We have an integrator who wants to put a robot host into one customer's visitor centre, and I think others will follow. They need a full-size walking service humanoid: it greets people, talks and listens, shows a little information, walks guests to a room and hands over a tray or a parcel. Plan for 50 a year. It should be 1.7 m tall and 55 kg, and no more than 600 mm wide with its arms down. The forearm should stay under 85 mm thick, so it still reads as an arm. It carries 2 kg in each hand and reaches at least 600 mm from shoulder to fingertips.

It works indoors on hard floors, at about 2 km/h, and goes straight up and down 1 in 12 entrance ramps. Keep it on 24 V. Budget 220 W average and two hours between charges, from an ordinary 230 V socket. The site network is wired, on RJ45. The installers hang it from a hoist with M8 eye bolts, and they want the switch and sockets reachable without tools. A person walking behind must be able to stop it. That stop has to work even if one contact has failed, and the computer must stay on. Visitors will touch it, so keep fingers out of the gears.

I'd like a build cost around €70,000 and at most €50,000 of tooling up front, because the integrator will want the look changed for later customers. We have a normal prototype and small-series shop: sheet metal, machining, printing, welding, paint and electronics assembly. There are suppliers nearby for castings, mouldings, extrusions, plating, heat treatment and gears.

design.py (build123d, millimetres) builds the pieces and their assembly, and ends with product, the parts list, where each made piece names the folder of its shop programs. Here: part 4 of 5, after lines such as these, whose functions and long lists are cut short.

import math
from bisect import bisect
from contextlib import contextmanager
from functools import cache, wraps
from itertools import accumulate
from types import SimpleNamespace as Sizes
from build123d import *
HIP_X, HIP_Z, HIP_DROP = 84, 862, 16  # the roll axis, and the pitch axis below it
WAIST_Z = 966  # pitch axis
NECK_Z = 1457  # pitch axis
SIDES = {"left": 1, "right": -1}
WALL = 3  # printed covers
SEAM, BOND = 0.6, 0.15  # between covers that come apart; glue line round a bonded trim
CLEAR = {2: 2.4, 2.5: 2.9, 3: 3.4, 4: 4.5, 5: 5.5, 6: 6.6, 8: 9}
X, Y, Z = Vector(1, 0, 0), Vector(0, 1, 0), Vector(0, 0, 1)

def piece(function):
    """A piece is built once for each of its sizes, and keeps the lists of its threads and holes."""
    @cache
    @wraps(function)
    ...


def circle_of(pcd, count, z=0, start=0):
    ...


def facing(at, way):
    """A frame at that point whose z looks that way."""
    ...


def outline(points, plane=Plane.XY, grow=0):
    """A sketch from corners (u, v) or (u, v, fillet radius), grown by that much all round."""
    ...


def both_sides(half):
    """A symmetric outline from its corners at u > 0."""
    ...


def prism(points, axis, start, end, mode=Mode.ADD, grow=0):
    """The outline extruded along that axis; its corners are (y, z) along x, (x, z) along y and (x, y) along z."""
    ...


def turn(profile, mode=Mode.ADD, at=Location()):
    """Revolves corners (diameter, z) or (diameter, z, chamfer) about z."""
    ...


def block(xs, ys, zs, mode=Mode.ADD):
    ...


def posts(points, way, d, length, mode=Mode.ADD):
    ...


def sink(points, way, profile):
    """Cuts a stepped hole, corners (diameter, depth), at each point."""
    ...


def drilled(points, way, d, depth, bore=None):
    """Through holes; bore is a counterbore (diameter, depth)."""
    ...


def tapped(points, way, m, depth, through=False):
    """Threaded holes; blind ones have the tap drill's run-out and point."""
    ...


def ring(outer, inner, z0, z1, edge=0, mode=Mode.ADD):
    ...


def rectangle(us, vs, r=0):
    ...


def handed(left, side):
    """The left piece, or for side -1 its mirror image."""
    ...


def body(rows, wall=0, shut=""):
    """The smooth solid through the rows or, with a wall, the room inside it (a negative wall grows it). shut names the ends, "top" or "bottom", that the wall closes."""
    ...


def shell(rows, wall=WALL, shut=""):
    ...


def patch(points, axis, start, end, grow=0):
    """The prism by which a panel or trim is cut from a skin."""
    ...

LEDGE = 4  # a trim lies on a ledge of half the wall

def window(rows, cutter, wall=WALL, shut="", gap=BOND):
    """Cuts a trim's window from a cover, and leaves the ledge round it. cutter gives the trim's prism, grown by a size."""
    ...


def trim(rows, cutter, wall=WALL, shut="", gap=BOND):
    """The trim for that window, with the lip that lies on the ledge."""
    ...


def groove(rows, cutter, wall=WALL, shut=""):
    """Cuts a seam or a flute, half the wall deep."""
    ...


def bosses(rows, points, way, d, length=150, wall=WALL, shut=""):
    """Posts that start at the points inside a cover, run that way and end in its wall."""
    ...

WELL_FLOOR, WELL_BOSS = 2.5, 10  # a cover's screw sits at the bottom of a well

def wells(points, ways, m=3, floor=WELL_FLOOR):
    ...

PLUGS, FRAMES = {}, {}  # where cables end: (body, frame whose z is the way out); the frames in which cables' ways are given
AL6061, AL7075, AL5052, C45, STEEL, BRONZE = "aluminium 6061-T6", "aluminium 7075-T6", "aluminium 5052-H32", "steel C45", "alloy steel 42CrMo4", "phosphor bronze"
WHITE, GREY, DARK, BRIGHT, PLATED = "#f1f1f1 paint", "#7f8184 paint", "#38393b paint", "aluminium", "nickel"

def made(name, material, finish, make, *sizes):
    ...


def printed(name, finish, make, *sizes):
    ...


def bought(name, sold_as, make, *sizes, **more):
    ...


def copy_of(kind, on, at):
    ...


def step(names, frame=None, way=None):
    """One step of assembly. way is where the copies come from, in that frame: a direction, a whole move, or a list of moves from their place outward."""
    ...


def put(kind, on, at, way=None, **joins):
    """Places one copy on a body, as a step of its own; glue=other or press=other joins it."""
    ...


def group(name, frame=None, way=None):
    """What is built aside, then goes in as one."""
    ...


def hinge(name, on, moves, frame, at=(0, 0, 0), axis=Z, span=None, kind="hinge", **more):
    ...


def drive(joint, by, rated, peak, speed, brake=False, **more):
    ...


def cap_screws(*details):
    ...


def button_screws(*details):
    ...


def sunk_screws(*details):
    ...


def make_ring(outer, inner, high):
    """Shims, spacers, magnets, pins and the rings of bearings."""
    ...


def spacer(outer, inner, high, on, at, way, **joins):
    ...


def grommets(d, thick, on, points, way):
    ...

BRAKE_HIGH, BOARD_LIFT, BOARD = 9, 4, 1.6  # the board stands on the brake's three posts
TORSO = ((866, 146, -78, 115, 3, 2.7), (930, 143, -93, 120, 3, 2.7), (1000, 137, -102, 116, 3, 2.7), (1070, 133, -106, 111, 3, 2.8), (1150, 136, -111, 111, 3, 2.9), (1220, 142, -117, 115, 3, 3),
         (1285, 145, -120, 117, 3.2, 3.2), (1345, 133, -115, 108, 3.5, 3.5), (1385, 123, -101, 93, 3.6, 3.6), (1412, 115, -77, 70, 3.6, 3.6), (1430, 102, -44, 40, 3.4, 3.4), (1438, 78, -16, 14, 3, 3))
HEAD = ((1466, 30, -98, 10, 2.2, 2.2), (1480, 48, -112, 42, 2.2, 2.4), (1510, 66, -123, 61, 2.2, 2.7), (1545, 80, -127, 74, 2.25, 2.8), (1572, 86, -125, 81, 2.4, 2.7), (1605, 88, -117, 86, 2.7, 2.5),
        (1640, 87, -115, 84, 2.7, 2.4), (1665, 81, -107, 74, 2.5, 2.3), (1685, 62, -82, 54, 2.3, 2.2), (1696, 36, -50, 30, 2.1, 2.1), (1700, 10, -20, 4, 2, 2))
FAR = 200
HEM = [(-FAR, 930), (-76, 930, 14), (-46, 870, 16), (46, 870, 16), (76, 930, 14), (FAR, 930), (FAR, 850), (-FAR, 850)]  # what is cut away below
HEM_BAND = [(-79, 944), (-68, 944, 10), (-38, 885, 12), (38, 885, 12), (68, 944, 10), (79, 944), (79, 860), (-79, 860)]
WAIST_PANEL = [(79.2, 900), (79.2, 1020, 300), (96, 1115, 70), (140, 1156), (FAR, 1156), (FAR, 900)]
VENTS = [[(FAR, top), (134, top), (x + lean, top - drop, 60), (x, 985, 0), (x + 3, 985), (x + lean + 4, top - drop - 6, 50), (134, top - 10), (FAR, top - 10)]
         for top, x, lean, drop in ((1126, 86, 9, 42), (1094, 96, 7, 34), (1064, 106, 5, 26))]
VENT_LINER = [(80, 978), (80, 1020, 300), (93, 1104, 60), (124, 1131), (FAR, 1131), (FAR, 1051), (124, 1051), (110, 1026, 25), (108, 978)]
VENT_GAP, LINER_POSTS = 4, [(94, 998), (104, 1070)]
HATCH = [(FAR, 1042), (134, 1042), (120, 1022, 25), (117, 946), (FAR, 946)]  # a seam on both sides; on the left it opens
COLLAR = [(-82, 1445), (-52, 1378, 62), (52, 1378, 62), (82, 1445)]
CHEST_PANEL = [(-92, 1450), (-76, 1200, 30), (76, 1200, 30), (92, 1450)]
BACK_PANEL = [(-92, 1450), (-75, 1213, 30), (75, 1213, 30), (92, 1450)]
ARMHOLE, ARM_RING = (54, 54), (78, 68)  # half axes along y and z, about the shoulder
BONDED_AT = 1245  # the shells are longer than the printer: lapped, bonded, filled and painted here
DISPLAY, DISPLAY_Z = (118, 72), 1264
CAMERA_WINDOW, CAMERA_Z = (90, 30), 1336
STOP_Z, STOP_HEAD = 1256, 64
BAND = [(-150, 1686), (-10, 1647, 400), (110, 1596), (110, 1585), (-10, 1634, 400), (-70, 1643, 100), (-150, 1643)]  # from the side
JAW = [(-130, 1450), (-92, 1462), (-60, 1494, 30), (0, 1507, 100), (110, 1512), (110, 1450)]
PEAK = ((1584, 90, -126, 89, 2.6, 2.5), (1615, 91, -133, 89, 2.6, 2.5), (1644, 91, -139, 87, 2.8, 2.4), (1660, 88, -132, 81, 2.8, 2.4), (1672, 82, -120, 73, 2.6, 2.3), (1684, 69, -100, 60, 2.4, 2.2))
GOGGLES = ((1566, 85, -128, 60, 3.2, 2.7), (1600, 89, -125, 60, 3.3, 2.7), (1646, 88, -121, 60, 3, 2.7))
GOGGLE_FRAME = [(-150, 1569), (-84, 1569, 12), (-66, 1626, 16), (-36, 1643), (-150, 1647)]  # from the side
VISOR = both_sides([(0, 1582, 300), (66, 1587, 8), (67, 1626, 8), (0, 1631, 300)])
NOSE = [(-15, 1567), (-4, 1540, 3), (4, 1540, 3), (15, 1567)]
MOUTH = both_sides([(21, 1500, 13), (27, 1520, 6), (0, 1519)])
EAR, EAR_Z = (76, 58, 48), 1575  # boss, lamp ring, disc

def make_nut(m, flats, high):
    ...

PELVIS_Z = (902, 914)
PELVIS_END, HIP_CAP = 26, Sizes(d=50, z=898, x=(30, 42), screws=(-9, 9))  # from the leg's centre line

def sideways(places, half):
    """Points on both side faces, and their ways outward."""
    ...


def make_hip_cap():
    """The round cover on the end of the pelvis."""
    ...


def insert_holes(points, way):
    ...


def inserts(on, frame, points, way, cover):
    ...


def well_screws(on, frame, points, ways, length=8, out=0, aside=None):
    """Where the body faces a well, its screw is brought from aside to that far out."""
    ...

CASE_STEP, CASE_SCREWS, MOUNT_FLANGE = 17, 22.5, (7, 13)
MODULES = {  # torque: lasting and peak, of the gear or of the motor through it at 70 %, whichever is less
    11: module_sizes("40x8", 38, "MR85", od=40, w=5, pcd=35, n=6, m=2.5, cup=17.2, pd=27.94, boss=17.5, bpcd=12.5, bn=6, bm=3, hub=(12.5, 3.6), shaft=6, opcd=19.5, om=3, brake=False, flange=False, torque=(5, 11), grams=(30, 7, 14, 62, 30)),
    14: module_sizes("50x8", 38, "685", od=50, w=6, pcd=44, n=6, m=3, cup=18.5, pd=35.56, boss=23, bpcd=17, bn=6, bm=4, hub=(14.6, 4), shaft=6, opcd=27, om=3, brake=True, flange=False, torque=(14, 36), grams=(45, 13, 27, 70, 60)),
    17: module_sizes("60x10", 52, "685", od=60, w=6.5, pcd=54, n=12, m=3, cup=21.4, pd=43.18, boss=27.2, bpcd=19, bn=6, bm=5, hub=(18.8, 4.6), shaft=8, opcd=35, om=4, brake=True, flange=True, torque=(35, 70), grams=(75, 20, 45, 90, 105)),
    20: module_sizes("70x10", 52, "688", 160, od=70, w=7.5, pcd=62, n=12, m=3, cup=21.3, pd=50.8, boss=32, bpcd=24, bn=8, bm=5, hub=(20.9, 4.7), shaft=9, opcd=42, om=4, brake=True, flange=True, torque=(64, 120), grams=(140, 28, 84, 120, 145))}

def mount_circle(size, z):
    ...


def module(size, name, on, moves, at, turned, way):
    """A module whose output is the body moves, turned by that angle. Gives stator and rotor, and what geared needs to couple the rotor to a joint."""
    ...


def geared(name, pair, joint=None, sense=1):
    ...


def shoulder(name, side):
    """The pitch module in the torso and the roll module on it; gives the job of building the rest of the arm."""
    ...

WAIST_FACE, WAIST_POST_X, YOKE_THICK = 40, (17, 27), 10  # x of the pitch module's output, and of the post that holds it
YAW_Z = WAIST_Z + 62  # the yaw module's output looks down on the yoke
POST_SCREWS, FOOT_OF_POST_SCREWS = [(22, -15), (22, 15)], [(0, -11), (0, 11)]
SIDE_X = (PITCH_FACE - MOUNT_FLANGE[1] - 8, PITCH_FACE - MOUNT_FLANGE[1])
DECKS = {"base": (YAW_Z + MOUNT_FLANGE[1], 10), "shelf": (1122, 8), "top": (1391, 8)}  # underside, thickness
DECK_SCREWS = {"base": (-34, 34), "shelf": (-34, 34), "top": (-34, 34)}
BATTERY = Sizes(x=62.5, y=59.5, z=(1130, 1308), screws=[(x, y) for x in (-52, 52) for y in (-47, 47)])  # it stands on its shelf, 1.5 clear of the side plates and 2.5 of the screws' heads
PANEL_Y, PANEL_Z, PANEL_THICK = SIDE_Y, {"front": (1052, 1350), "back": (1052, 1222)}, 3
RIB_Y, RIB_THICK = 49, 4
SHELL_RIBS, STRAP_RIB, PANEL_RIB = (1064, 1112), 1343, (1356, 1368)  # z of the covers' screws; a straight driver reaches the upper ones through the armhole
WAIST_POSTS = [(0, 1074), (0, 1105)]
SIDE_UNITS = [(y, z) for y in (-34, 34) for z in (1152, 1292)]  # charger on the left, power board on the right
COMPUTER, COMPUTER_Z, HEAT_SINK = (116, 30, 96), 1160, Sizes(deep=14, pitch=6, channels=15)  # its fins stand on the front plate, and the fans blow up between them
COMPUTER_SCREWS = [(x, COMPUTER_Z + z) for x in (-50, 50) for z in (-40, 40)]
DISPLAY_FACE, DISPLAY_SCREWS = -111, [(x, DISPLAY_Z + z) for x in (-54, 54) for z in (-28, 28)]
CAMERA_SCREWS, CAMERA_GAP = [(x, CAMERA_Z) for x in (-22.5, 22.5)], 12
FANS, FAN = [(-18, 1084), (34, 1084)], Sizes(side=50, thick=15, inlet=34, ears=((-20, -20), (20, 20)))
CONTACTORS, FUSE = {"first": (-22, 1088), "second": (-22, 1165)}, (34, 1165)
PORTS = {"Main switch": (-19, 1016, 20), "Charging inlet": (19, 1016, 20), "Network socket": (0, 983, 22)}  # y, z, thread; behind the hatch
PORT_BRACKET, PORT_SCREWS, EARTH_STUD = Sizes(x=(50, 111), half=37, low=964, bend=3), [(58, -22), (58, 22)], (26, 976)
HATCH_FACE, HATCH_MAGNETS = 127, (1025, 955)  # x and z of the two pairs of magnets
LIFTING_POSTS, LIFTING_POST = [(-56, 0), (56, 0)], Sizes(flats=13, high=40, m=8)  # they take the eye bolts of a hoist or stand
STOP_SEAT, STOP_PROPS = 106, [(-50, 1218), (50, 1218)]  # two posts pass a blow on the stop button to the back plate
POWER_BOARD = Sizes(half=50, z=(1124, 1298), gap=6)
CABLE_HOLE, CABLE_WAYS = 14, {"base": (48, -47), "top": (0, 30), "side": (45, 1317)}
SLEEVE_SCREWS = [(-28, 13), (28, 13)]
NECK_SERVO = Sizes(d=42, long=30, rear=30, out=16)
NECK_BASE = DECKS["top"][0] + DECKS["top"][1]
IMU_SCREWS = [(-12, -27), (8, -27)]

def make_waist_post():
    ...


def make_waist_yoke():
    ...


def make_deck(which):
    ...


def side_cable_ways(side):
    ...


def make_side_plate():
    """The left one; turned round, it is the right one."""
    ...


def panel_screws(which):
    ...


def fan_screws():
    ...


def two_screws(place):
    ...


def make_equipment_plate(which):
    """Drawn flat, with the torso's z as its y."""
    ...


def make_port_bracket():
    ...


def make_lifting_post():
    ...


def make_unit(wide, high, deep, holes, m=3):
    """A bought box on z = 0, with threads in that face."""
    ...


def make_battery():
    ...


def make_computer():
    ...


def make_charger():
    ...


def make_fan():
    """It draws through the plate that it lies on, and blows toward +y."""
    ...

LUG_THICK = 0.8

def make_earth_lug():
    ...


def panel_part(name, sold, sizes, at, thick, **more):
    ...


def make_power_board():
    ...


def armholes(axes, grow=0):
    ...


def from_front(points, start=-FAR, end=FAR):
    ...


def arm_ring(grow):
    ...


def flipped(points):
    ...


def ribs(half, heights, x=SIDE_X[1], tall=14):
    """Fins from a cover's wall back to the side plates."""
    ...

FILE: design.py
def rib_places(half, heights):
    return sideways([(half * RIB_Y, z) for z in heights], SIDE_X[1])


@cache
def vest(half):
    """What the panels, rings and hem leave of the torso's skin."""
    with BuildPart() as skin:
        add(shell(TORSO, WALL, "top"))
        block((-FAR, FAR), (half * SEAM / 2, half * FAR), (800, 1500), Mode.INTERSECT)
        add([patch(HEM, "y", -FAR, FAR), patch(CHEST_PANEL if half < 0 else BACK_PANEL, "y", -FAR, FAR, SEAM)], mode=Mode.SUBTRACT)
        add([patch(p, "y", -FAR, FAR, SEAM) for p in (WAIST_PANEL, flipped(WAIST_PANEL))], mode=Mode.SUBTRACT)
        window(TORSO, from_front(HEM_BAND), shut="top")
        window(TORSO, arm_ring, shut="top", gap=SEAM / 2)
    return skin.part


@piece
def make_belly(half):
    with BuildPart() as belly:
        add(vest(half))
        block((-FAR, FAR), (-FAR, FAR), (800, BONDED_AT + LEDGE), Mode.INTERSECT)
        groove(TORSO, patch(rectangle((-FAR, FAR), (BONDED_AT, BONDED_AT + 2 * LEDGE)), "y", -FAR, FAR), shut="top")
        add(ribs(half, SHELL_RIBS))
        for p, w in zip(*rib_places(half, SHELL_RIBS)):
            drilled([p], w, CLEAR[3], RIB_THICK + 0.5)
    return belly.part


@piece
def make_strap(half, side):
    with BuildPart() as strap:
        add(vest(half))
        add(ribs(half, [STRAP_RIB], 90))
        block((0, FAR), (-FAR, FAR), (BONDED_AT, 1500), Mode.INTERSECT)
        add(patch(rectangle((-FAR, FAR), (BONDED_AT - LEDGE, BONDED_AT + LEDGE + BOND)), "y", -FAR, FAR) & body(TORSO, WALL / 2 - BOND, "top"), mode=Mode.SUBTRACT)
        posts([(SIDE_X[1], half * RIB_Y, STRAP_RIB)], X, WELL_BOSS, 92 - SIDE_X[1])
        sink([(SIDE_X[1], half * RIB_Y, STRAP_RIB)], X, [(CLEAR[3], -0.5), (CLEAR[3], RIB_THICK), (6.5, RIB_THICK), (6.5, 24)])
    return handed(strap.part, side)


@piece
def make_hem(half):
    with BuildPart() as hem:
        trim(TORSO, from_front(HEM_BAND, *sorted((0, half * FAR))), shut="top")
        add(patch(HEM, "y", -FAR, FAR), mode=Mode.SUBTRACT)
        for s in (1, -1):
            block((s * (WAIST_PANEL[0][0] - SEAM), s * FAR), (-FAR, FAR), (800, 1000), Mode.SUBTRACT)
    return hem.part


@piece
def make_torso_panel(half):
    """The chest panel with the display's bezel and the camera's window, or the back panel with the stop button's seat."""
    (wide, high), middle = DISPLAY, sum(PANEL_RIB) / 2
    with BuildPart() as panel:
        add(shell(TORSO, WALL, "top"))
        add(patch(CHEST_PANEL if half < 0 else BACK_PANEL, "y", *sorted((half * SEAM / 2, half * FAR))), mode=Mode.INTERSECT)
        add(patch(COLLAR, "y", -FAR, FAR, BOND), mode=Mode.SUBTRACT)
        add(ribs(half, [middle], tall=26))
        for p, w in zip(*rib_places(half, PANEL_RIB)):
            drilled([p], w, CLEAR[3], RIB_THICK + 0.5)
        with BuildPart(mode=Mode.ADD):
            if half < 0:
                block((-wide / 2 - 6, wide / 2 + 6), (-FAR, DISPLAY_FACE - 0.3), (DISPLAY_Z - high / 2 - 6, DISPLAY_Z + high / 2 + 6))
            else:
                posts([(0, STOP_SEAT - WALL, STOP_Z)], Y, STOP_HEAD + 8, 40)
                posts([(u, PANEL_Y + PANEL_THICK + 0.1, v) for u, v in STOP_PROPS], Y, 8, 60)
            add(body(TORSO, WALL / 2, "top"), mode=Mode.INTERSECT)
        if half < 0:
            with BuildSketch(Plane.XZ.offset(-DISPLAY_FACE)):
                with Locations((0, DISPLAY_Z)):
                    Rectangle(wide - 4, high - 4)
            extrude(amount=12, taper=-30, mode=Mode.SUBTRACT)
            block((-wide / 2 - 3.5, wide / 2 + 3.5), (DISPLAY_FACE - 0.3, 0), (DISPLAY_Z - high / 2 - 3.5, DISPLAY_Z + high / 2 + 3.5), Mode.SUBTRACT)
            window(TORSO, camera_cutter, shut="top")
        else:
            sink([(0, STOP_SEAT + 30, STOP_Z)], -Y, [(STOP_HEAD + 2, 0), (STOP_HEAD + 2, 30), (22.3, 30), (22.3, 40)])
    return panel.part


def camera_cutter(grow):
    half_wide, half_high = (size / 2 + grow for size in CAMERA_WINDOW)
    return patch(rectangle((-half_wide, half_wide), (CAMERA_Z - half_high, CAMERA_Z + half_high), half_high - 0.5), "y", -FAR, 0)


@piece
def make_camera_window():
    with BuildPart() as pane:
        trim(TORSO, camera_cutter, shut="top")
    return pane.part


def magnet_pockets(face, way):
    sink([(face, 0, z) for z in HATCH_MAGNETS], way, [(6.2, -0.5), (6.2, 2)])


@piece
def make_waist_panel(side):
    points, ways = [Vector(SIDE_X[1], y, z) for y, z in WAIST_POSTS], [X, X]
    top, low = HATCH[0][1], HATCH[-1][1]
    seams = patch(HATCH, "y", -FAR, FAR, SEAM) + patch(rectangle((0, FAR), (low - SEAM, low)), "y", -FAR, FAR)
    with BuildPart() as panel:
        add(shell(TORSO, WALL, "top"))
        add(patch(WAIST_PANEL, "y", -FAR, FAR), mode=Mode.INTERSECT)
        add(patch(HEM, "y", -FAR, FAR), mode=Mode.SUBTRACT)
        add([patch(vent, "y", -FAR, FAR) for vent in VENTS], mode=Mode.SUBTRACT)
        add(bosses(TORSO, points, ways, WELL_BOSS, shut="top"))
        wells(points, ways)
        groove(TORSO, seams if side > 0 else seams - patch(HATCH, "y", -FAR, FAR), shut="top")
        if side > 0:
            add(patch(HATCH, "y", -FAR, FAR, -LEDGE), mode=Mode.SUBTRACT)
            with BuildPart(mode=Mode.ADD):
                for z, root in zip(HATCH_MAGNETS, (top + 5, low - 5)):
                    block((HATCH_FACE - 4, HATCH_FACE), (-5, 5), (min(z - 5, root), max(z + 5, root)))
                    block((HATCH_FACE - 4, FAR), (-5, 5), (root - 3, root + 3))
                add(body(TORSO, WALL / 2, "top"), mode=Mode.INTERSECT)
            magnet_pockets(HATCH_FACE, -X)
    return handed(panel.part, side)


@piece
def make_hatch():
    """Lies on the waist panel's ledge, before the main switch and the sockets."""
    low = HATCH[-1][1]
    with BuildPart() as hatch:
        trim(TORSO, from_front(HATCH), shut="top", gap=SEAM)
        add(bosses(TORSO, [(HATCH_FACE + 0.1, 0, z) for z in HATCH_MAGNETS], X, 8, shut="top"))
        magnet_pockets(HATCH_FACE + 0.1, X)
        block((HATCH_FACE, FAR), (14, 30), (low - 1, low + 2), Mode.SUBTRACT)  # for a fingernail
    return hatch.part


@piece
def make_vent_liner(side):
    """Shows through the waist panel's slots, and stands off on posts so that the air passes round it."""
    with BuildPart() as stand_offs:
        for s in (1, -1):
            posts([(x, s * 60, z) for x, z in LINER_POSTS], Y * s, 5, 60)
        add(body(TORSO, WALL + BOND, "top"), mode=Mode.INTERSECT)
    with BuildPart() as liner:
        add([body(TORSO, WALL + VENT_GAP, "top"), stand_offs.part])
        add(body(TORSO, WALL + VENT_GAP + 1.5, "top"), mode=Mode.SUBTRACT)
        add(patch(VENT_LINER, "y", -FAR, FAR), mode=Mode.INTERSECT)
        drilled([(100, y, z) for y, z in WAIST_POSTS], X, WELL_BOSS + 2 * SEAM, 60)
    return handed(liner.part, side)


@piece
def make_shoulder_ring(half, side):
    """In halves, each of which comes off with its shell."""
    with BuildPart() as rim:
        trim(TORSO, arm_ring, shut="top")
        block((0, FAR), (half * SEAM / 2, half * FAR), (800, 1500), Mode.INTERSECT)
        add(armholes(ARMHOLE), mode=Mode.SUBTRACT)
    return handed(rim.part, side)


SLEEVE = Sizes(d=74, bore=69, z=(1420, 1460), foot=84)


@piece
def make_collar():
    with BuildPart() as step_round_neck:
        posts([(0, 0, 1400)], Z, SLEEVE.foot + 8, 60)
    with BuildPart() as collar:
        add(shell(TORSO, WALL, "top"))
        add(patch(COLLAR, "y", -FAR, FAR), mode=Mode.INTERSECT)
        posts([(0, 0, 1400)], Z, SLEEVE.foot + 2 * BOND, 60, Mode.SUBTRACT)
        posts([(u, v, 1400) for u, v in LIFTING_POSTS], Z, LIFTING_POST.flats + 3, 60, Mode.SUBTRACT)
        groove(TORSO, step_round_neck.part, shut="top")
    return collar.part


@piece
def make_neck_sleeve():
    s, (low, top) = SLEEVE, SLEEVE.z
    with BuildPart() as sleeve:
        turn([(s.foot - 5, low + 4), (s.foot, low + 4), (s.foot, low + 14), (s.d + 2, low + 18), (s.d, low + 23), (s.d, top, 0.8), (s.bore, top), (s.bore, low + 18), (s.foot - 5, low + 12)])
        prism(rectangle((-18, 18), (top - 17, top + 30), 16), "x", -60, 60, Mode.SUBTRACT)
        for u, v in SLEEVE_SCREWS:
            way, r = Vector(u, v).normalized(), math.hypot(u, v)
            leg = [(r - 5, NECK_BASE), (s.foot / 2 - 1, NECK_BASE), (s.foot / 2 - 1, low + 6), (r + 5, low + 6), (r + 5, NECK_BASE + 3), (r - 5, NECK_BASE + 3)]
            extrude(outline(leg, Plane((0, 0, 0), x_dir=way, z_dir=way.cross(Z))), 5, both=True)
        drilled([(u, v, NECK_BASE) for u, v in SLEEVE_SCREWS], Z, CLEAR[3], 4)
    return sleeve.part


POWER_PLUGS = {"left arm": (-4, 1287), "right arm": (16, 1287), "neck": (42, 1270), "computer": (36, 1248), "left fan": (42, 1224), "right fan": (42, 1208), "waist": (42, 1180),
               "switch": (-42, 1214), "first coil": (-42, 1228), "second coil": (-42, 1242), "stop": (-41, 1257), "charger": (-42, 1273)}  # on the board
POWER_STUDS, LEG_PLUGS = {"plus": (-41, 1176), "minus": (-41, 1196)}, {"left leg": -12, "right leg": 12}  # lugs leave the studs backward; the legs' plugs lie along the lower edge
LEG_FUSE_PEG = Sizes(d=2.4, u=3.6, up=28.4)  # locates the holder of a leg's blade fuse, above its plug


def terminals(on, **places):
    """Where cables end on bought units: name=(point, way out)."""
    PLUGS.update({name.replace("_", " "): (on, facing(*place)) for name, place in places.items()})


def unit(name, sold, sizes, on, at, screws_at, length, way=Z, **more):
    """A bought box and the screws that come into it from behind."""
    name = put(bought(name, sold, make_unit, *sizes, **more), on, at, way)
    cap_screws(3, length, on, at, [(u, v, screws_at) for u, v in sizes[3]], Z)
    return name


def deck(name, which):
    low, thick = DECKS[which]
    put(made(name, AL6061, BRIGHT, make_deck, which), "torso", Location())
    grommets(CABLE_HOLE, thick, "torso", [(*CABLE_WAYS[which], low)], Z)


def waist_and_torso():
    here, g, (inner, outer) = Location(), MODULES[20], SIDE_X
    put(made("Waist post", C45, PLATED, make_waist_post), "pelvis", here, Z)
    cap_screws(5, 20, "pelvis", here, [(u, v, PELVIS_Z[0]) for u, v in POST_SCREWS + FOOT_OF_POST_SCREWS], Z)
    put(bought("Inertial unit", "six-axis inertial measuring unit, CAN", make_imu, material="aluminium", finish="black plastic", grams=12), "pelvis", here, -Y)
    cap_screws(2.5, 10, "pelvis", here, [(u, v, PELVIS_Z[1] + 5) for u, v in IMU_SCREWS], -Z)
    seat = Plane((WAIST_FACE, 0, WAIST_Z), x_dir=Y, z_dir=-X).location
    motor, pair = module(20, "waist pitch", "pelvis", "waist", seat, 0, -Z)
    cap_screws(4, 14, "pelvis", seat, mount_circle(20, MOUNT_FLANGE[0]), Z)
    hinge("waist pitch", "pelvis", "waist", seat, (0, 0, 4), -Z, (-10, 30))
    geared("waist pitch", pair, sense=-1)
    drive("waist pitch", motor, *g.torque, 60, True)
    with group("waist", here, X * 30):
        deck("Torso base", "base")
        motor, pair = module(20, "waist yaw", "torso", "waist", Pos(0, 0, YAW_Z), 0, -Z)
        cap_screws(4, 14, "torso", here, mount_circle(20, YAW_Z + MOUNT_FLANGE[0]), Z)
        put(made("Waist yoke", AL7075, BRIGHT, make_waist_yoke), "waist", here, -Z)
        sunk_screws(4, 16, "waist", here, circle_of(g.opcd, 6, YAW_Z - YOKE_THICK + 0.05), Z)
    cap_screws(4, 18, "waist", seat, circle_of(g.opcd, 6, -YOKE_THICK), Z)
    hinge("waist yaw", "waist", "torso", here, (0, 0, YAW_Z + 4), -Z, (-45, 45))
    geared("waist yaw", pair)
    drive("waist yaw", motor, *g.torque, 60, True)

    def deck_screws(which, sides=(1, -1)):
        for s in sides:
            cap_screws(4, 16, "torso", here, [(s * outer, y, DECKS[which][0] + DECKS[which][1] / 2) for y in DECK_SCREWS[which]], -X * s)

    for s in (1, -1):
        put(made("Side plate", AL6061, BRIGHT, make_side_plate), "torso", Rot(0, 0, 90 - 90 * s), X)
        grommets(CABLE_HOLE, round(outer - inner), "torso", side_cable_ways(s), -X * s)
    deck_screws("base")
    with group("battery", here, -Y):
        put(made("Battery shelf", AL6061, BRIGHT, make_deck, "shelf"), "torso", here)
        put(bought("Battery", "lithium iron phosphate battery 25.6 V 25 Ah, 640 Wh, 50 A, 100 A for 5 s, with protection board and thermistor", make_battery, material="cells in an aluminium case", finish="#2f5f9e plastic", grams=6400), "torso", here, Z)
        cap_screws(4, 16, "torso", here, [(u, v, DECKS["shelf"][0]) for u, v in BATTERY.screws], Z)
    deck_screws("shelf")
    with group("neck base", here, Z):
        deck("Torso top", "top")
        yaw = neck_servo("torso", "neck", Pos(0, 0, NECK_BASE), Z)
        cap_screws(3, 10, "torso", here, circle_of(NECK_SERVO.rear, 4, DECKS["top"][0] + 3.2, 45), Z)
        for u, v in LIFTING_POSTS:
            put(bought("Lifting post", "hexagon spacer M8 x 40, male and female, 13 across flats", make_lifting_post, material="steel", finish="zinc steel"), "torso", Pos(u, v, NECK_BASE), Z)
    deck_screws("top")
    arms = [shoulder(name, side) for name, side in SIDES.items()]

    put(bought("Charger", "earthed battery charger 230 V to 29.2 V, 10 A, with its own fan, mains and output fuses, and a drive-inhibit contact", make_charger, material="aluminium", finish="aluminium", grams=850), "torso", here, X)
    cap_screws(3, 8, "torso", here, [(outer + 2, y, z) for y, z in SIDE_UNITS], -X)
    at = Plane((-outer - POWER_BOARD.gap, 0, 0), x_dir=-Y, z_dir=-X).location
    for y, z in SIDE_UNITS:
        spacer(6, 3.1, POWER_BOARD.gap, "torso", at * Pos(y, z, -POWER_BOARD.gap), Z)
    put(made("Power board", "FR4", "green", make_power_board), "torso", at, Z)
    cap_screws(3, 14, "torso", at, [(y, z, BOARD) for y, z in SIDE_UNITS], -Z)
    PLUGS.update({f"board {which}": ("torso", at * Pos(u, v, BOARD)) for which, (u, v) in POWER_PLUGS.items()})
    PLUGS.update({f"board {which}": ("torso", at * facing((u, v, BOARD + 4), -X)) for which, (u, v) in POWER_STUDS.items()})
    PLUGS.update({f"board {which}": ("torso", at * facing((u, POWER_BOARD.z[0] + 3, BOARD + 4.2), -Y)) for which, u in LEG_PLUGS.items()})
    for name, (x, z) in zip(("right", "left"), FANS):
        for lead, s in (("fan", 1), ("fan return", -1)):
            PLUGS[f"{name} {lead}"] = ("torso", facing((x + s * 1.5, -PANEL_Y - PANEL_THICK - FAN.thick, z), -Y))
            PLUGS[f"board {name} {lead}"] = ("torso", at * Pos(*POWER_PLUGS[f"{name} fan"], BOARD) * Pos(0, s * 1.5))
    for which, (u, z) in CONTACTORS.items():
        terminals("torso", **{f"{which} contactor out": ((-u, 84, z + 32), Z), f"{which} contactor coil": ((-u - 23, 74, z + 20), -X)})
    terminals("torso", first_contactor_in=((-CONTACTORS["first"][0] - 23, 84, CONTACTORS["first"][1] - 10), -X), second_contactor_in=((-CONTACTORS["second"][0], 84, CONTACTORS["second"][1] - 32), -Z),
              battery_plus=((-30, BATTERY.y, 1236), Y), battery_minus=((-44, BATTERY.y, 1290), Y), battery_charge=((44, BATTERY.y, 1286), Y),
              charger_out=((92, 20, 1286), Z), charger_inhibit=((82, 30, 1286), Z), charger_in=((92, 20, 1158), -Z),
              fuse_in=((-FUSE[0], 80, FUSE[1] + 32), Z), fuse_out=((-FUSE[0], 80, FUSE[1] - 32), -Z), fuse_tap=((-FUSE[0] - 8, 74, FUSE[1] - 32), -Z), stop=((-10, 78, STOP_Z), -X),
              computer_supply=((-COMPUTER[0] / 2, -90, 1180), -X), computer_network=((COMPUTER[0] / 2, -90, 1140), X), computer_display=((-20, -88, 1208), Z), computer_camera=((10, -88, 1208), Z), computer_head=((32, -88, 1208), Z),
              display=((-20, DISPLAY_FACE + 10, DISPLAY_Z), Y), depth_camera=((10, -90, CAMERA_Z - 12.5), -Z))
    rear = lambda port, y=0, z=0: ((PORT_BRACKET.x[1] - 22, PORTS[port][0] + y, PORTS[port][1] + z), -X)
    terminals("torso", switch_in=rear("Main switch", 0, 3), switch_out=rear("Main switch", 0, -3), inlet=rear("Charging inlet", 0, 2), inlet_earth=rear("Charging inlet", 0, -5), network=rear("Network socket"))
    terminals("pelvis", inertial_unit=((-2, -27, PELVIS_Z[1] + 5), Z))
    about = lambda holes, z, x=0: tuple((u - x, v - z) for u, v in holes)
    with group("front plate", here, -Y):
        at = Plane((0, -PANEL_Y, 0), x_dir=X, z_dir=-Y).location
        put(made("Front plate", AL6061, BRIGHT, make_equipment_plate, "front"), "torso", at)
        on_plate = lambda x, z, gap=0: at * Pos(x, z, PANEL_THICK + gap)
        put(bought("Computer", "embedded vision computer 12 V 40 W with heat sink, CAN FD, Ethernet and Wi-Fi", make_computer, material="aluminium", finish="black anodised aluminium", grams=720), "torso", on_plate(0, COMPUTER_Z), Z)
        for x, z in FANS:
            put(bought("Fan", "radial cooling fan 24 V 2 W, 50 x 50 x 15, 7 m3/h, threaded frame", make_fan, material="plastic", finish="black plastic", grams=28), "torso", on_plate(x, z), Z)
        cap_screws(3, 8, "torso", at, [(u, v, 0) for u, v in COMPUTER_SCREWS + fan_screws()], Z)
        gap = -DISPLAY_FACE - 10 - PANEL_Y - PANEL_THICK
        for holes, high in ((DISPLAY_SCREWS, gap), (CAMERA_SCREWS, CAMERA_GAP)):
            for u, v in holes:
                spacer(6, 3.1, high, "torso", on_plate(u, v), Z)
        unit("Display", "5 inch touch display 12 V 4 W", (DISPLAY[0] + 6, DISPLAY[1] + 6, 10, about(DISPLAY_SCREWS, DISPLAY_Z)), "torso", on_plate(0, DISPLAY_Z, gap), -gap - PANEL_THICK, 40, material="glass", finish="#0c0c0d plastic", grams=150)
        unit("Depth camera", "colour and depth stereo camera, USB, 5 V 2 W", (90, 25, 25, about(CAMERA_SCREWS, CAMERA_Z)), "torso", on_plate(0, CAMERA_Z, CAMERA_GAP), -CAMERA_GAP - PANEL_THICK, 20, material="aluminium", finish="black plastic", grams=75)
    cap_screws(3, 8, "torso", at, [(u, v, PANEL_THICK) for u, v in panel_screws("front")], -Z)
    with group("back plate", here, Y * 60):
        at = Plane((0, PANEL_Y, 0), x_dir=-X, z_dir=Y).location
        put(made("Back plate", AL6061, BRIGHT, make_equipment_plate, "back"), "torso", at)
        for u, v in CONTACTORS.values():
            unit("Contactor", "DC safety contactor 80 A, coil 24 V", (46, 64, 32, tuple(two_screws((0, 0)))), "torso", on_plate(u, v), -PANEL_THICK, 8, material="plastic", finish="black plastic", grams=260)
        unit("Main fuse", "two-way fuse holder with a 60 A and a 5 A fuse, 58 V", (24, 64, 20, about(two_screws(FUSE), FUSE[1], FUSE[0])), "torso", on_plate(*FUSE), -PANEL_THICK, 8, material="plastic", finish="#c0281e plastic", grams=45)
    cap_screws(3, 8, "torso", at, [(u, v, PANEL_THICK) for u, v in panel_screws("back")], -Z)
    with group("ports", here, X * 45):
        face = PORT_BRACKET.x[1]
        put(made("Port bracket", AL5052, BRIGHT, make_port_bracket), "torso", here)
        for (name, (y, z, d)), sold in zip(PORTS.items(), ("latching main switch 24 V 10 A, for a 20 mm hole", "mains charging inlet 230 V 6 A, three poles, for a 20 mm hole", "RJ45 panel coupler, for a 22 mm hole")):
            panel_part(name, sold, (d, d + 5, 3, 22), facing((face, y, z), X), PANEL_THICK, finish="black plastic", grams=22)
        stud = Plane((face - PANEL_THICK, *EARTH_STUD), x_dir=Y, z_dir=-X).location * Rot(0, 0, 180)
        cap_screws(4, 8, "torso", stud, [(0, 0, -PANEL_THICK)], Z)
        put(bought("Earth lug", "toothed ring terminal M4, 1.5 mm2", make_earth_lug, material="brass", finish="nickel"), "torso", stud, Z)
        put(bought("Nut M4", "ISO4032 M4", make_nut, 4, 7, 3.2), "torso", stud * Pos(0, 0, LUG_THICK), Z)
        PLUGS["earth stud"] = ("torso", stud * facing((0, 11, 1.8), Y))
    cap_screws(4, 12, "torso", here, [(u, v, DECKS["base"][0] - PANEL_THICK) for u, v in PORT_SCREWS], Z)

    def rib_screws(half, heights):
        points, ways = rib_places(half, heights)
        for s in (1, -1):
            button_screws(3, 10, "torso", here, [p + w * RIB_THICK for p, w in zip(points, ways) if w.X == s], -X * s, X * s * 90)

    for word, half in (("front", -1), ("back", 1)):
        with group(f"{word} shell", here, Y * half * 150):
            belly = put(printed(f"Torso shell {word}", WHITE, make_belly, half), "torso", here)
            for name, side in SIDES.items():
                strap = put(printed(f"Shoulder strap {word} {name}", WHITE, make_strap, half, side), "torso", here, (side * 8, half * 8, 20), glue=belly)
                put(printed(f"Shoulder ring {word} {name}", GREY, make_shoulder_ring, half, side), "torso", here, X * side, glue=strap)
            put(printed(f"Hem {word}", GREY, make_hem, half), "torso", here, Y * half, glue=belly)
        rib_screws(half, (*SHELL_RIBS, STRAP_RIB))
        with group(f"{word} panel", here, Y * half * 150):
            panel = put(printed("Chest panel" if half < 0 else "Back panel", WHITE, make_torso_panel, half), "torso", here)
            if half < 0:
                put(made("Camera window", "resin", "#0c0c0d plastic", make_camera_window), "torso", here, -Y, glue=panel)
            else:
                panel_part("Stop button", "emergency stop switch for a 22 mm hole, flat 64 mm palm head, twist release, 2 NC", (22, STOP_HEAD, 19, 34), facing((0, STOP_SEAT, STOP_Z), Y), WALL, finish="#e3161b plastic", grams=70)
        rib_screws(half, PANEL_RIB)
    for name, side in SIDES.items():
        with group(f"{name} waist panel", here, X * side * 80):
            cover = put(printed(f"Waist panel {name}", GREY, make_waist_panel, side), "torso", here)
            put(printed(f"Vent liner {name}", "#5cc0bf paint", make_vent_liner, side), "torso", here, -X * side * 70, glue=cover)
        hip = Rot(0, 0, 90 - 90 * side) * Pos(HIP_X, 0, 0)
        put(printed("Hip cap", WHITE, make_hip_cap), "pelvis", hip, X)
        well_screws("pelvis", hip, [(PELVIS_END, y, sum(PELVIS_Z) / 2) for y in HIP_CAP.screws], [X, X])
        well_screws("torso", here, [Vector(side * outer, y, z) for y, z in WAIST_POSTS], [X * side] * 2)
        if side > 0:
            magnet = bought("Hatch magnet", "MAGNET 6x2", make_ring, 6, 0, 2)
            catches = [put(magnet, "torso", facing((HATCH_FACE - 2, 0, z), X), Z, glue=cover) for z in HATCH_MAGNETS]
            with group("hatch", here, X * 40):
                hatch = put(printed("Hatch", GREY, make_hatch), "torso", here)
                for z, catch in zip(HATCH_MAGNETS, catches):
                    put(magnet, "torso", facing((HATCH_FACE + 0.1, 0, z), X), -Z, glue=hatch, magnet=catch)
    return yaw, arms


@piece
def make_imu():
    with BuildPart() as imu:
        prism(rectangle((-16, 12), (-34, -20), 2), "z", PELVIS_Z[1], PELVIS_Z[1] + 5)
        drilled([(u, v, PELVIS_Z[1]) for u, v in IMU_SCREWS], Z, CLEAR[2.5], 6)
    return imu.part


# ================================================================ NECK AND HEAD
NECK_HALF, NECK_PLATE = NECK_SERVO.long / 2, 5
NECK_OUT = NECK_BASE + NECK_SERVO.long
HEAD_FLOOR, HEAD_SHEET, HEAD_BEND, HEAD_UPRIGHT, HEAD_HALF = 1522, 3, 3, (-78, 1628), 44  # the frame's upright: y of its face, z of its top
BRACKET_SCREWS = [(x, y) for x in (-2, 14) for y in (-7, 7)]
HEAD_LUGS, HOOD_POSTS = [(s * 38, y) for s in (1, -1) for y in (-52, 26)], [(s * 34, -6) for s in (1, -1)]
NECK_HOOD = ((1446, 31, -31, 31, 2, 2), (1457, 33, -33, 33, 2, 2), (1470, 32, -29, 31, 2, 2), (1481, 33, -26, 33, 2, 2), (1496, 40, -38, 41, 2.1, 2.1), (1511, 48, -50, 50, 2.2, 2.2))
EYE_Z, SCANNER_Z, SPEAKER_Y = 1604, 1552, -44
HEAD_CABLE_WAYS = (((-21, 12, HEAD_FLOOR), Z), ((0, HEAD_UPRIGHT[0], 1578), Y))
EYE_SCREWS, SCANNER_SCREWS = ((-34, 0), (34, 0)), ((-12, 0), (12, 0))
EAR_FACE, EAR_SEAT, CROWN_SCREW = 91, 88, (83, 1590)
MOUTH_Z, MICROPHONE_Y, AUDIO = 1509, -118, (26, 1576)  # the microphone's face; x and z of the audio module, behind the upright


@piece
def make_neck_servo_case():
    n = NECK_SERVO
    with BuildPart() as case:
        turn([(0, 0), (n.d, 0, 0.6), (n.d, n.long - 1, 0.6), (24.1, n.long - 1), (24.1, n.long - 8.05), (0, n.long - 8.05)])
        tapped(circle_of(n.rear, 4, 0, 45), Z, 3, 6)
    return case.part


@piece
def make_neck_servo_output():
    n = NECK_SERVO
    with BuildPart() as output:
        ring(24, 0, n.long - 8, n.long)
        tapped(circle_of(n.out, 4, n.long, 45), -Z, 3, 8, through=True)
    return output.part


def neck_servo(on, moves, at, way):
    sold = "servo actuator 42 x 30, brushless 20 W 24 V, planetary gearbox 50 to 1, absolute encoder, CAN FD, 4 N m"
    step(pair := [copy_of(bought("Neck servo case", sold, make_neck_servo_case, material="aluminium", finish="black anodised aluminium", grams=150), on, at),
                  copy_of(bought("Neck servo output", sold, make_neck_servo_output, material="steel", finish="bright steel", grams=28), moves, at)], at, way)
    return pair


@piece
def make_neck_yoke():
    wall = (-NECK_HALF - NECK_PLATE, -NECK_HALF)
    with BuildPart() as yoke:
        prism(both_sides([(9, NECK_OUT), (9, NECK_Z - 18, 4), (14.5, NECK_Z - 12, 4), (14.5, NECK_Z + 15, 4)]), "x", *wall)
        prism([(wall[0], -9), (9, -9, 3), (9, 9, 3), (wall[0], 9)], "z", NECK_OUT, NECK_OUT + 4)
        drilled(circle_of(NECK_SERVO.out, 4, NECK_OUT, 45), Z, CLEAR[3], 5)
        drilled([(wall[0], p.X, NECK_Z + p.Y) for p in circle_of(NECK_SERVO.rear, 4, 0, 45)], X, CLEAR[3], NECK_PLATE + 0.5)
    return yoke.part


@piece
def make_head_bracket():
    with BuildPart() as bracket:
        prism([(-12, HEAD_FLOOR), (-12, NECK_Z - 12, 11.9), (12, NECK_Z - 12, 11.9), (12, HEAD_FLOOR)], "x", NECK_HALF, NECK_HALF + NECK_PLATE)
        prism([(-7, HEAD_FLOOR), (-7, HEAD_FLOOR - 8), (NECK_HALF, HEAD_FLOOR - 16, 4), (NECK_HALF, HEAD_FLOOR - 26), (NECK_HALF + 1, HEAD_FLOOR - 26), (NECK_HALF + 1, HEAD_FLOOR)], "y", -12, 12)
        drilled([(NECK_HALF, p.X, NECK_Z + p.Y) for p in circle_of(NECK_SERVO.out, 4, 0, 45)], X, CLEAR[3], NECK_PLATE + 0.5)
        tapped([(u, v, HEAD_FLOOR) for u, v in BRACKET_SCREWS], -Z, 3, 6)
    return bracket.part


def upright_holes():
    return [(u, z + v) for holes, z in ((EYE_SCREWS, EYE_Z), (SCANNER_SCREWS, SCANNER_Z)) for u, v in holes]


@piece
def make_head_frame():
    (face, top), t, r = HEAD_UPRIGHT, HEAD_SHEET, HEAD_BEND
    with BuildPart() as frame:
        prism([(36, HEAD_FLOOR), (face, HEAD_FLOOR, r + t), (face, top), (face + t, top), (face + t, HEAD_FLOOR + t, r), (36, HEAD_FLOOR + t)], "x", -HEAD_HALF, HEAD_HALF)
        drilled([(u, v, HEAD_FLOOR) for u, v in BRACKET_SCREWS + HEAD_LUGS + HOOD_POSTS], Z, CLEAR[3], 4)
        drilled([(0, SPEAKER_Y, HEAD_FLOOR)], Z, 34, 4)
        drilled([(u, face, z) for u, z in upright_holes()], Y, CLEAR[3], 4)
        for place, way in HEAD_CABLE_WAYS:
            drilled([place], way, CABLE_HOLE, 4)
    return frame.part


@piece
def make_neck_hood():
    with BuildPart() as hood:
        add(shell(NECK_HOOD, 2))
        with BuildPart(mode=Mode.ADD):
            for x, y in HOOD_POSTS:
                block((x * 0.88, x * 2), (y - 4, y + 4), (1500, 1508))
            add(body(NECK_HOOD, 1), mode=Mode.INTERSECT)
        posts([(x, y, 1504) for x, y in HOOD_POSTS], Z, 8.6, HEAD_FLOOR - 1504)
        insert_holes([(x, y, HEAD_FLOOR) for x, y in HOOD_POSTS], -Z)
    return hood.part


def band(lower, upper):
    """Part of the band's outline, closed far below or above it."""
    return [*(BAND[3:] if lower else BAND[:3]), *([(-150, 1400), (110, 1400)] if lower else [(110, 1750), (-150, 1750)])]


@piece
def make_face_shell():
    x, z = CROWN_SCREW
    with BuildPart() as face:
        add(body(HEAD))
        for s in (1, -1):
            turn([(0, 60), (EAR[0] + 8, 60), (EAR[0] + 2, 74), (EAR[0] - 6, 84), (EAR[1] + 3, EAR_FACE), (0, EAR_FACE)], at=facing((0, 0, EAR_Z), X * s))
        add(body(HEAD, WALL, "top"), mode=Mode.SUBTRACT)
        add(patch(band(True, False), "x", -FAR, FAR), mode=Mode.INTERSECT)
        add([patch(JAW, "x", -FAR, FAR), patch(GOGGLE_FRAME, "x", -FAR, FAR, BOND)], mode=Mode.SUBTRACT)
        add([patch(NOSE, "y", -FAR, -90, BOND), patch(MOUTH, "y", -FAR, -90, BOND)], mode=Mode.SUBTRACT)
        with BuildPart(mode=Mode.ADD):
            for u, v in HEAD_LUGS:
                block((u - math.copysign(5, u), math.copysign(FAR, u)), (v - 5, v + 5), (HEAD_FLOOR - 9, HEAD_FLOOR))
            add(body(HEAD, WALL / 2, "top"), mode=Mode.INTERSECT)
        insert_holes([(u, v, HEAD_FLOOR) for u, v in HEAD_LUGS], -Z)
        for s in (1, -1):
            posts([(s * x, 0, z)], X * s, 12, 4)
            sink([(s * EAR_FACE, 0, EAR_Z)], -X * s, [(EAR[1] + 2 * BOND, -1), (EAR[1] + 2 * BOND, EAR_FACE - EAR_SEAT)])
            drilled([(s * EAR_SEAT, 0, z)], -X * s, CLEAR[3], 6, (6.2, 2))
    return face.part


@piece
def make_crown():
    with BuildPart() as crown:
        add(shell(HEAD, WALL, "top"))
        add(patch(band(False, True), "x", -FAR, FAR, -BOND), mode=Mode.INTERSECT)
    return crown.part


@piece
def make_cap_peak():
    """The peak and the band round the head, with two tongues that screws behind the ears hold."""
    x, z = CROWN_SCREW
    with BuildPart() as peak:
        add(body(PEAK))
        add(body(HEAD, WALL + 0.5, "top"), mode=Mode.SUBTRACT)
        add(patch([(u, v + 0.3 * (k > 2), *r) for k, (u, v, *r) in enumerate(BAND)], "x", -FAR, FAR), mode=Mode.INTERSECT)
        for s in (1, -1):
            block((s * (x - 8), s * x), (-6, 6), (z - 6, 1637))
            block((s * x, s * (x + 2)), (-6, 6), (1633.5, 1637))
            insert_holes([(s * x, 0, z)], -X * s)
    return peak.part


@piece
def make_visor_frame():
    with BuildPart() as frame:
        add(body(GOGGLES))
        add(body(HEAD, WALL, "top"), mode=Mode.SUBTRACT)
        add(patch(GOGGLE_FRAME, "x", -FAR, FAR), mode=Mode.INTERSECT)
        add(patch(band(True, False), "x", -FAR, FAR, -BOND), mode=Mode.INTERSECT)
        add(patch(VISOR, "y", -FAR, 0, BOND), mode=Mode.SUBTRACT)
    return frame.part


@piece
def make_visor():
    with BuildPart() as visor:
        add(body(GOGGLES, 0.8))
        add(body(GOGGLES, 3), mode=Mode.SUBTRACT)
        add(patch(VISOR, "y", -FAR, 0), mode=Mode.INTERSECT)
    return visor.part


@piece
def make_face_insert(which):
    """The nose, the light guide round the mouth, and the microphone's grille in it."""
    with BuildPart() as insert:
        add(shell(HEAD, WALL, "top"))
        add(patch(NOSE if which == "nose" else MOUTH, "y", -FAR, -90, -2.6 * (which == "grille")), mode=Mode.INTERSECT)
        if which == "lips":
            add(patch(MOUTH, "y", -FAR, -90, BOND - 2.6), mode=Mode.SUBTRACT)
        elif which == "grille":
            add(bosses(HEAD, [(0, MICROPHONE_Y + 3, MOUTH_Z)], -Y, 8.6, shut="top"))
            sink([(0, MICROPHONE_Y + 3, MOUTH_Z)], -Y, [(6.2, -0.5), (6.2, 3)])
            drilled([(6 * k, -135, MOUTH_Z) for k in range(-2, 3)], Y, 2, 40)
        else:
            drilled([(0, -135, SCANNER_Z)], Y, 7, 40)
    return insert.part


@piece
def make_ear_disc():
    """It keeps the crown's screw captive, and passes its key."""
    with BuildPart() as disc:
        turn([(0, 0), (EAR[2] - 2 * BOND, 0), (EAR[2] - 2 * BOND, 3.2), (EAR[2] - 12, 4.6), (8, 5), (0, 5)])
        drilled([(CROWN_SCREW[1] - EAR_Z, 0, 0)], Z, 2.6, 6, (6.4, 3))
    return disc.part


@piece
def make_ear_ring():
    with BuildPart() as lamp:
        ring(EAR[1], EAR[2], 0, 3.2, 0.3)
    return lamp.part


@piece
def make_speaker():
    with BuildPart() as speaker:
        turn([(34, 0), (40, 0), (40, 3), (24, 10), (24, 17), (0, 17), (0, 6), (12, 7)])
    return speaker.part

def neck_and_head(yaw):
    here, n = Location(), NECK_SERVO
    put(made("Neck yoke", STEEL, PLATED, make_neck_yoke), "neck", here, Z)
    button_screws(3, 10, "neck", here, circle_of(n.out, 4, NECK_OUT + 4, 45), -Z)
    at = Plane((-NECK_HALF, 0, NECK_Z), x_dir=Y, z_dir=X).location
    pitch = neck_servo("neck", "head", at, Y)
    button_screws(3, 10, "neck", at, circle_of(n.rear, 4, -NECK_PLATE, 45), Z)
    put(made("Head bracket", AL7075, BRIGHT, make_head_bracket), "head", here, X * 10)
    button_screws(3, 10, "head", at, circle_of(n.out, 4, n.long + NECK_PLATE, 45), -Z)
    with group("collar", here, Z * 130):
        collar = put(printed("Collar", GREY, make_collar), "torso", here)
        put(printed("Neck sleeve", WHITE, make_neck_sleeve), "torso", here, Z, glue=collar)
    button_screws(3, 8, "torso", here, [(u, v, NECK_BASE + 3) for u, v in SLEEVE_SCREWS], -Z)
    top = HEAD_FLOOR + HEAD_SHEET
    with group("head", here, Z * 90):
        face = put(printed("Face", WHITE, make_face_shell), "head", here)
        inserts("head", here, [(u, v, HEAD_FLOOR) for u, v in HEAD_LUGS], -Z, face)
        put(made("Nose window", "resin", "#55575a plastic", make_face_insert, "nose"), "head", here, -Y, glue=face)
        lips = put(made("Mouth light", "resin", "#35dfe0 plastic", make_face_insert, "lips"), "head", here, -Y, glue=face)
        with group("mouth", here, -Y):
            grille = put(printed("Mouth grille", "#101416 paint", make_face_insert, "grille"), "head", here, glue=lips)
            put(bought("Microphone", "electret microphone capsule 6 x 2.7, with a screened lead", make_ring, 6, 0, 2.7, material="aluminium", finish="aluminium", grams=0.5), "head", facing((0, MICROPHONE_Y, MOUTH_Z), Y), Z, glue=grille)
        with group("head frame", here, [Vector(0, 8, 8), Vector(0, 0, 150)]):
            frame = put(made("Head frame", AL5052, BRIGHT, make_head_frame), "head", here)
            for place, way in HEAD_CABLE_WAYS:
                grommets(CABLE_HOLE, HEAD_SHEET, "head", [place], way)
            front = lambda z: Plane((0, HEAD_UPRIGHT[0], z), x_dir=X, z_dir=-Y).location
            unit("Binocular camera", "binocular colour camera, USB, 5 V 2 W", (92, 24, 20, EYE_SCREWS), "head", front(EYE_Z), -HEAD_SHEET, 8, material="aluminium", finish="black plastic", grams=60)
            unit("Laser scanner", "solid-state laser scanner, 5 V 2 W", (36, 24, 36, SCANNER_SCREWS), "head", front(SCANNER_Z), -HEAD_SHEET, 8, material="aluminium", finish="black plastic", grams=50)
            put(bought("Visor lamp", "red-green-blue LED bar with its own USB controller, 5 V 1 W, self-adhesive", make_unit, 80, 8, 3, (), material="FR4", finish="white plastic", grams=4), "head", front(1622), Z, glue=frame)
            put(bought("Speaker", "full-range speaker 4 ohm 6 W, 40 mm", make_speaker, material="steel", finish="black plastic", grams=45), "head", Pos(0, SPEAKER_Y, top), Z, glue=frame)
            put(bought("USB hub", "four-port USB 3 hub module, 5 V 3 A", make_unit, 34, 18, 6, (), material="FR4", finish="green", grams=10), "head", Pos(10, 24, top), Z, glue=frame)
            put(bought("Audio module", "USB audio module with microphone input and 3 W amplifier", make_unit, 24, 24, 6, (), material="FR4", finish="green", grams=6), "head",
                facing((AUDIO[0], HEAD_UPRIGHT[0] + HEAD_SHEET, AUDIO[1]), Y), Z, glue=frame)
        button_screws(3, 8, "head", here, [(u, v, top) for u, v in HEAD_LUGS], -Z)
        with group("neck hood", here, -Z):
            hood = put(printed("Neck hood", WHITE, make_neck_hood), "head", here)
            inserts("head", here, [(u, v, HEAD_FLOOR) for u, v in HOOD_POSTS], -Z, hood)
        button_screws(3, 8, "head", here, [(u, v, top) for u, v in HOOD_POSTS], -Z)
        goggles = put(printed("Visor frame", WHITE, make_visor_frame), "head", here, -Y, glue=face)
        put(made("Visor window", "resin", "#f3f2ba plastic", make_visor), "head", here, -Y, glue=goggles)
    cap_screws(3, 8, "head", here, [(u, v, top) for u, v in BRACKET_SCREWS], -Z)
    x, z = CROWN_SCREW
    with group("cap", here, Z * 70):
        peak = put(printed("Cap peak", GREY, make_cap_peak), "head", here)
        inserts("head", here, [(s * x, 0, z) for s in (1, -1)], [-X, X], peak)
        put(printed("Crown", WHITE, make_crown), "head", here, Z, glue=peak)
    for s in (1, -1):
        button_screws(3, 6, "head", here, [(s * (EAR_SEAT - 2), 0, z)], -X * s)
        ear = Plane((s * EAR_SEAT, 0, EAR_Z), x_dir=Z, z_dir=X * s).location
        put(made("Ear light", "resin", "#6fd3dc plastic", make_ear_ring), "head", ear, Z, glue=face)
        put(printed("Ear disc", WHITE, make_ear_disc), "head", ear, Z, glue=face)
    terminals("torso", neck_yaw_in=((0, n.d / 2, NECK_BASE + 6), Y), neck_yaw_out=((n.d / 2, 0, NECK_BASE + 6), X))
    terminals("neck", neck_pitch=(Vector(2, 0, NECK_Z) + (down := Vector(0, -1, -1).normalized()) * n.d / 2, down))
    terminals("head", hub=((-7, 24, top + 3), -X), hub_eyes=((-2, 24, top + 6), Z), hub_scanner=((6, 24, top + 6), Z), hub_lamp=((14, 24, top + 6), Z), hub_audio=((22, 24, top + 6), Z),
              audio=((AUDIO[0], -69, AUDIO[1] + 6), Y), audio_out=((AUDIO[0] + 6, -69, AUDIO[1] - 6), Y), audio_in=((AUDIO[0] - 6, -69, AUDIO[1] - 6), Y), microphone=((0, MICROPHONE_Y + 2.7, MOUTH_Z), Y),
              eyes=((0, -88, EYE_Z - 12), -Z), scanner=((0, -92, SCANNER_Z + 12), Z), lamp=((30, -80, 1626), Z), speaker=((12, SPEAKER_Y, top + 13), X))
    hinge("neck yaw", "torso", "neck", here, (0, 0, NECK_OUT - 4), Z, (-60, 60))
    hinge("neck pitch", "neck", "head", at, (0, 0, n.long - 4), Z, (-20, 35))
    drive("neck yaw", yaw, 1.6, 4, 90)
    drive("neck pitch", pitch, 1.6, 4, 90)


# ================================================================ CABLES: from, to, diameter, and the points of the way on each body
# Each is cut longer than its way, for its joints' whole ranges: by 80 mm at shoulder roll and from torso to thigh, by 35 at elbow and knee, by 25 at waist, arm yaw, forearm, wrist, ankle and neck, by 10 at the thumb.
# At arm yaw the lead leaves and arrives on the same side, so that it winds no more than 110 degrees round the module, either way; it is tied above the cover's posts.
# Only the shoulder pitch's loops are drawn; the other slack, the single cores, the plugs, the ties, and the boots where leads pass the walls of sockets and caps are left out
ROUTES = [
    ("battery plus", "fuse in", 6, ("torso", (-30.5, 72.5, 1231.5), (-32.5, 80.5, 1220))),
    ("fuse out", "first contactor in", 6),
    ("first contactor out", "second contactor in", 6),
    ("second contactor out", "board plus", 6, ("torso", (4.5, 85, 1221.5), (-60.5, 86, 1203))),
    ("battery minus", "board minus", 6, ("torso", (-76, 85.5, 1225))),
    ("fuse tap", "switch in", 2.5, ("torso", (-27, 72, 1065), (-11.5, 81, 1050), (58, 49, 1028), (68.5, -2, 1022))),
    ("switch out", "board switch", 2.5, ("torso", (42, 62.5, 1028.5), (-53, 74, 1053.5), (-89.5, 59.5, 1127.5))),
    ("first contactor coil", "board first coil", 2.5, ("torso", (-81.5, 72, 1161.5))),
    ("second contactor coil", "board second coil", 2.5, ("torso", (-23.5, 72.5, 1216.5), (-72.5, 71.5, 1238.5), (-93, 59.5, 1240))),
    ("stop", "board stop", 3, ("torso", (-71.5, 74, 1254), (-95.5, 60, 1255.5))),
    ("inlet", "charger in", 5, ("torso", (79, 21.5, 1020), (72.5, 28.5, 1025.5), (72.5, 39.5, 1035.5), (80, 44.5, 1050), (88, 39, 1081.5), (89.5, 35.5, 1096.5), (91.5, 23.5, 1130))),
    ("inlet earth", "earth stud", 2.4, ("torso", (77.5, 27, 1008), (83, 36.5, 999.5), (103, 27.5, 994))),
    ("charger out", "battery charge", 4, ("torso", (74.5, 83, 1305))),
    ("charger inhibit", "board charger", 2.5, ("torso", (71, 70, 1300), (53, 73.5, 1297.5), (-88.5, 69.5, 1293.5))),
    ("left fan", "board left fan", 2, ("torso", (-43.5, -85.5, 1095), (-70, -74, 1124.5))),
    ("left fan return", "board left fan return", 2, ("torso", (-27, -88.5, 1092.5), (-63.5, -76, 1111), (-88, -57.5, 1189))),
    ("right fan", "board right fan", 2, ("torso", (-62.5, -82, 1109))),
    ("right fan return", "board right fan return", 2, ("torso", (-48, -92, 1087.5), (-74.5, -67, 1128), (-86.5, -57, 1176.5), (-90, -46.5, 1198))),
    ("board computer", "computer supply", 4, ("torso", (-98, -65.5, 1210.5))),
    ("computer network", "network", 4, ("torso", (89.5, -54.5, 1086.5), (71.5, -48.5, 1027))),
    ("computer display", "display", 3),
    ("computer camera", "depth camera", 3),
    ("computer head", "hub", 3, ("torso", (34, -78.5, 1289.5), (30.5, -68, 1371.5), (-6.5, -27, 1425)), ("neck", (-21, -16.5, 1462)), ("head", (-23.5, 13, 1524), (-18.5, 19, 1528.5))),
    ("hub eyes", "eyes", 2, ("head", (2.5, -14.5, 1569.5))),
    ("hub scanner", "scanner", 2, ("head", (8, -8, 1548))),
    ("hub lamp", "lamp", 2, ("head", (14.5, 23, 1536), (18.5, 14, 1548.5), (23, 3.5, 1562), (25, -3, 1571.5), (26, -21, 1587), (27.5, -41, 1602), (28, -54.5, 1620.5), (29, -70, 1636))),
    ("hub audio", "audio", 2, ("head", (26, -16.5, 1561.5))),
    ("audio out", "speaker", 2),
    ("audio in", "microphone", 2, ("head", (33, -59.5, 1550.5), (46.5, -77, 1536.5), (39, -86.5, 1528.5), (12, -98, 1514.5))),
    ("board neck", "neck yaw in", 3, ("torso", (-102, -24, 1282.5), (-105, 12.5, 1299.5), (-96, 44.5, 1310), (-69.5, 68.5, 1334), (-59, 65.5, 1343.5), (-4, 35, 1385), (-0.5, 29, 1401.5))),
    ("neck yaw out", "neck pitch", 3, ("torso", (35, -12, 1408), (24, -29, 1416))),
    ("board waist", "waist yaw out", 4, ("torso", (-101, -38.5, 1146.5), (-73, -34, 1107), (-54.5, -3.5, 1109.5))),
    ("waist yaw in", "waist pitch in", 4, ("torso", (44.5, 6.5, 1106), (46.5, -29, 1081), (49, -45, 1061.5), (46, -47.5, 1039.5), (12, -40, 1018)), ("pelvis", (-21, -25.5, 1011.5), (-36, -12, 1005.5), (-45.5, 6.5, 998), (-48.5, 43.5, 977.5), (-46, 39.5, 957))),
    ("waist pitch out", "inertial unit", 3, ("pelvis", (-39.5, -28, 946))),
    ("board left leg", "left leg board in", 8, ("torso", (-81, 14.5, 1052)), ("pelvis", (-55.5, 10.5, 948), (-18, 9, 896.5), (33.5, 18.5, 867.5)), ("left thigh", (-25.5, 18.5, 802))),
    ("board right leg", "right leg board in", 8, ("torso", (-76.5, -13, 1014)), ("pelvis", (-40.5, -1, 909.5)), ("right thigh", (42, 19.5, 836))),
    ("board left arm", "left shoulder pitch in", 4, ("torso", (-102.5, 35.5, 1299), (-34, 38, 1326))),
    ("left shoulder pitch out", "left shoulder roll in", 3, ("torso", (73.5, -47, 1315), (117, -62.5, 1275.5))),
    ("left shoulder roll out", "left arm yaw in", 3, ("left shoulder", (-97, -23, 1378.5), (-61, -30, 1340.5)), ("left arm top", (-36.5, 12.5, 1319), (-24, 25, 1303.5))),
    ("left arm yaw out", "left elbow out", 3, ("left arm top", (-18.5, -28.5, 1291)), ("left upper arm", (8.5, -29.5, 1242), (-16.5, -29.5, 1216), (-16.5, -29, 1193))),
    ("left elbow in", "left forearm roll out", 3, ("left upper arm", (-12, 21, 1186), (-15.5, 27.5, 1172.5), (-17.5, 25.5, 1125.5)), ("left forearm", (-18.5, 13.5, 1073), (-26, 18.5, 1030), (-22, 13.5, 1022))),
    ("left forearm roll in", "left hand board bus", 3, ("left forearm", (21, 14, 1017), (24, 18, 1006.5)), ("left lower forearm", (14.5, 0, 884.5))),
    ("left hand board front wrist drive", "left front wrist drive", 1.4, ("left palm", (6.8, -16.2, 0.6)), ("left lower forearm", (2.4, -22.4, 910.6), (4.4, -26.4, 955.2))),
    ("left hand board rear wrist drive", "left rear wrist drive", 1.4, ("left lower forearm", (4.2, 20, 878), (3.2, 22.6, 911.6), (1, 26.4, 955.6))),
    ("left hand board index finger", "left index finger", 1.2, ("left palm", (12.2, -14.6, -40.8), (10.8, -16.8, -48.6), (4.8, -17.6, -51.6), (0.2, -22.4, -51.2), (-1.2, -25.8, -53.2))),
    ("left hand board middle finger", "left middle finger", 1.2, ("left palm", (10.6, 1, -44.4), (5.2, 0.2, -52.4))),
    ("left hand board ring finger", "left ring finger", 1.2, ("left palm", (12.4, 11, -36), (6.6, 1.6, -39.6), (5.4, 2.4, -51.8), (-1.6, 8.2, -56))),
    ("left hand board little finger", "left little finger", 1.2, ("left palm", (16.4, 21.4, -35.6), (17, 20, -37.8), (16.6, 17.8, -44.6), (14.6, 20.2, -52.2), (8.4, 20.4, -53.8), (1.4, 23.8, -47.6), (-1.6, 26.6, -48.4))),
    ("left hand board index finger spread", "left index finger spread", 1.2, ("left palm", (13, -20.2, -36.2))),
    ("left hand board little finger spread", "left little finger spread", 1.2, ("left palm", (7.4, 25, -5.6), (-0.2, 27.4, -10.2))),
    ("left hand board thumb swing", "left thumb swing", 1.2, ("left palm", (7.8, -20.4, -3.2))),
    ("left hand board thumb across", "left thumb across", 1.2, ("left palm", (14.2, -18.4, -6), (16.6, -12.4, -11.2), (15.6, -20.4, -24), (10, -31.2, -29), (2.4, -36.4, -31.6), (-7.8, -41.6, -35))),
    ("left hand board thumb", "left thumb", 1.2, ("left palm", (8, -33.6, -37.2), (-18.2, -46.8, -38))),
    ("board right arm", "right shoulder pitch out", 4, ("torso", (-101.5, -34.5, 1307), (-57, -47, 1322), (-8.5, -42, 1364.5))),
    ("right shoulder pitch in", "right shoulder roll in", 3, ("torso", (-81.5, 50, 1316.5), (-105, 44.5, 1361.5)), ("right shoulder", (98, -3.5, 1394.5))),
    ("right shoulder roll out", "right arm yaw in", 3, ("right shoulder", (100, -12, 1329)), ("right arm top", (48, 3.5, 1324.5), (-6, 38, 1315), (-14.5, 31, 1303.5))),
    ("right arm yaw out", "right elbow out", 3, ("right arm top", (-16.5, -31, 1290.5)), ("right upper arm", (24, -21, 1267.5), (11, -29.5, 1244), (-15.5, -29.5, 1219.5), (-16.5, -29, 1193))),
    ("right elbow in", "right forearm roll in", 3, ("right upper arm", (-13.5, 26, 1182.5), (-19, 24, 1134.5)), ("right forearm", (-18.5, 13, 1075.5), (-9.5, 23, 1048.5), (18.5, 26.5, 1031), (21.5, 18, 1023))),
    ("right forearm roll out", "right hand board bus", 3, ("right lower forearm", (25, 12, 945))),
    ("right hand board front wrist drive", "right front wrist drive", 1.4, ("right palm", (-8.8, 15.4, 0.6), (-5.4, 6, 13.4)), ("right lower forearm", (3.6, 13.6, 881), (2.8, 22.2, 895.2), (1, 29.4, 945), (-1, 25.4, 956.2))),
    ("right hand board rear wrist drive", "right rear wrist drive", 1.4, ("right palm", (-18.6, 1, 0)), ("right lower forearm", (17.2, -12, 901.8), (17.4, -15.4, 910), (15.6, -21.6, 934.6), (7.6, -24.4, 955))),
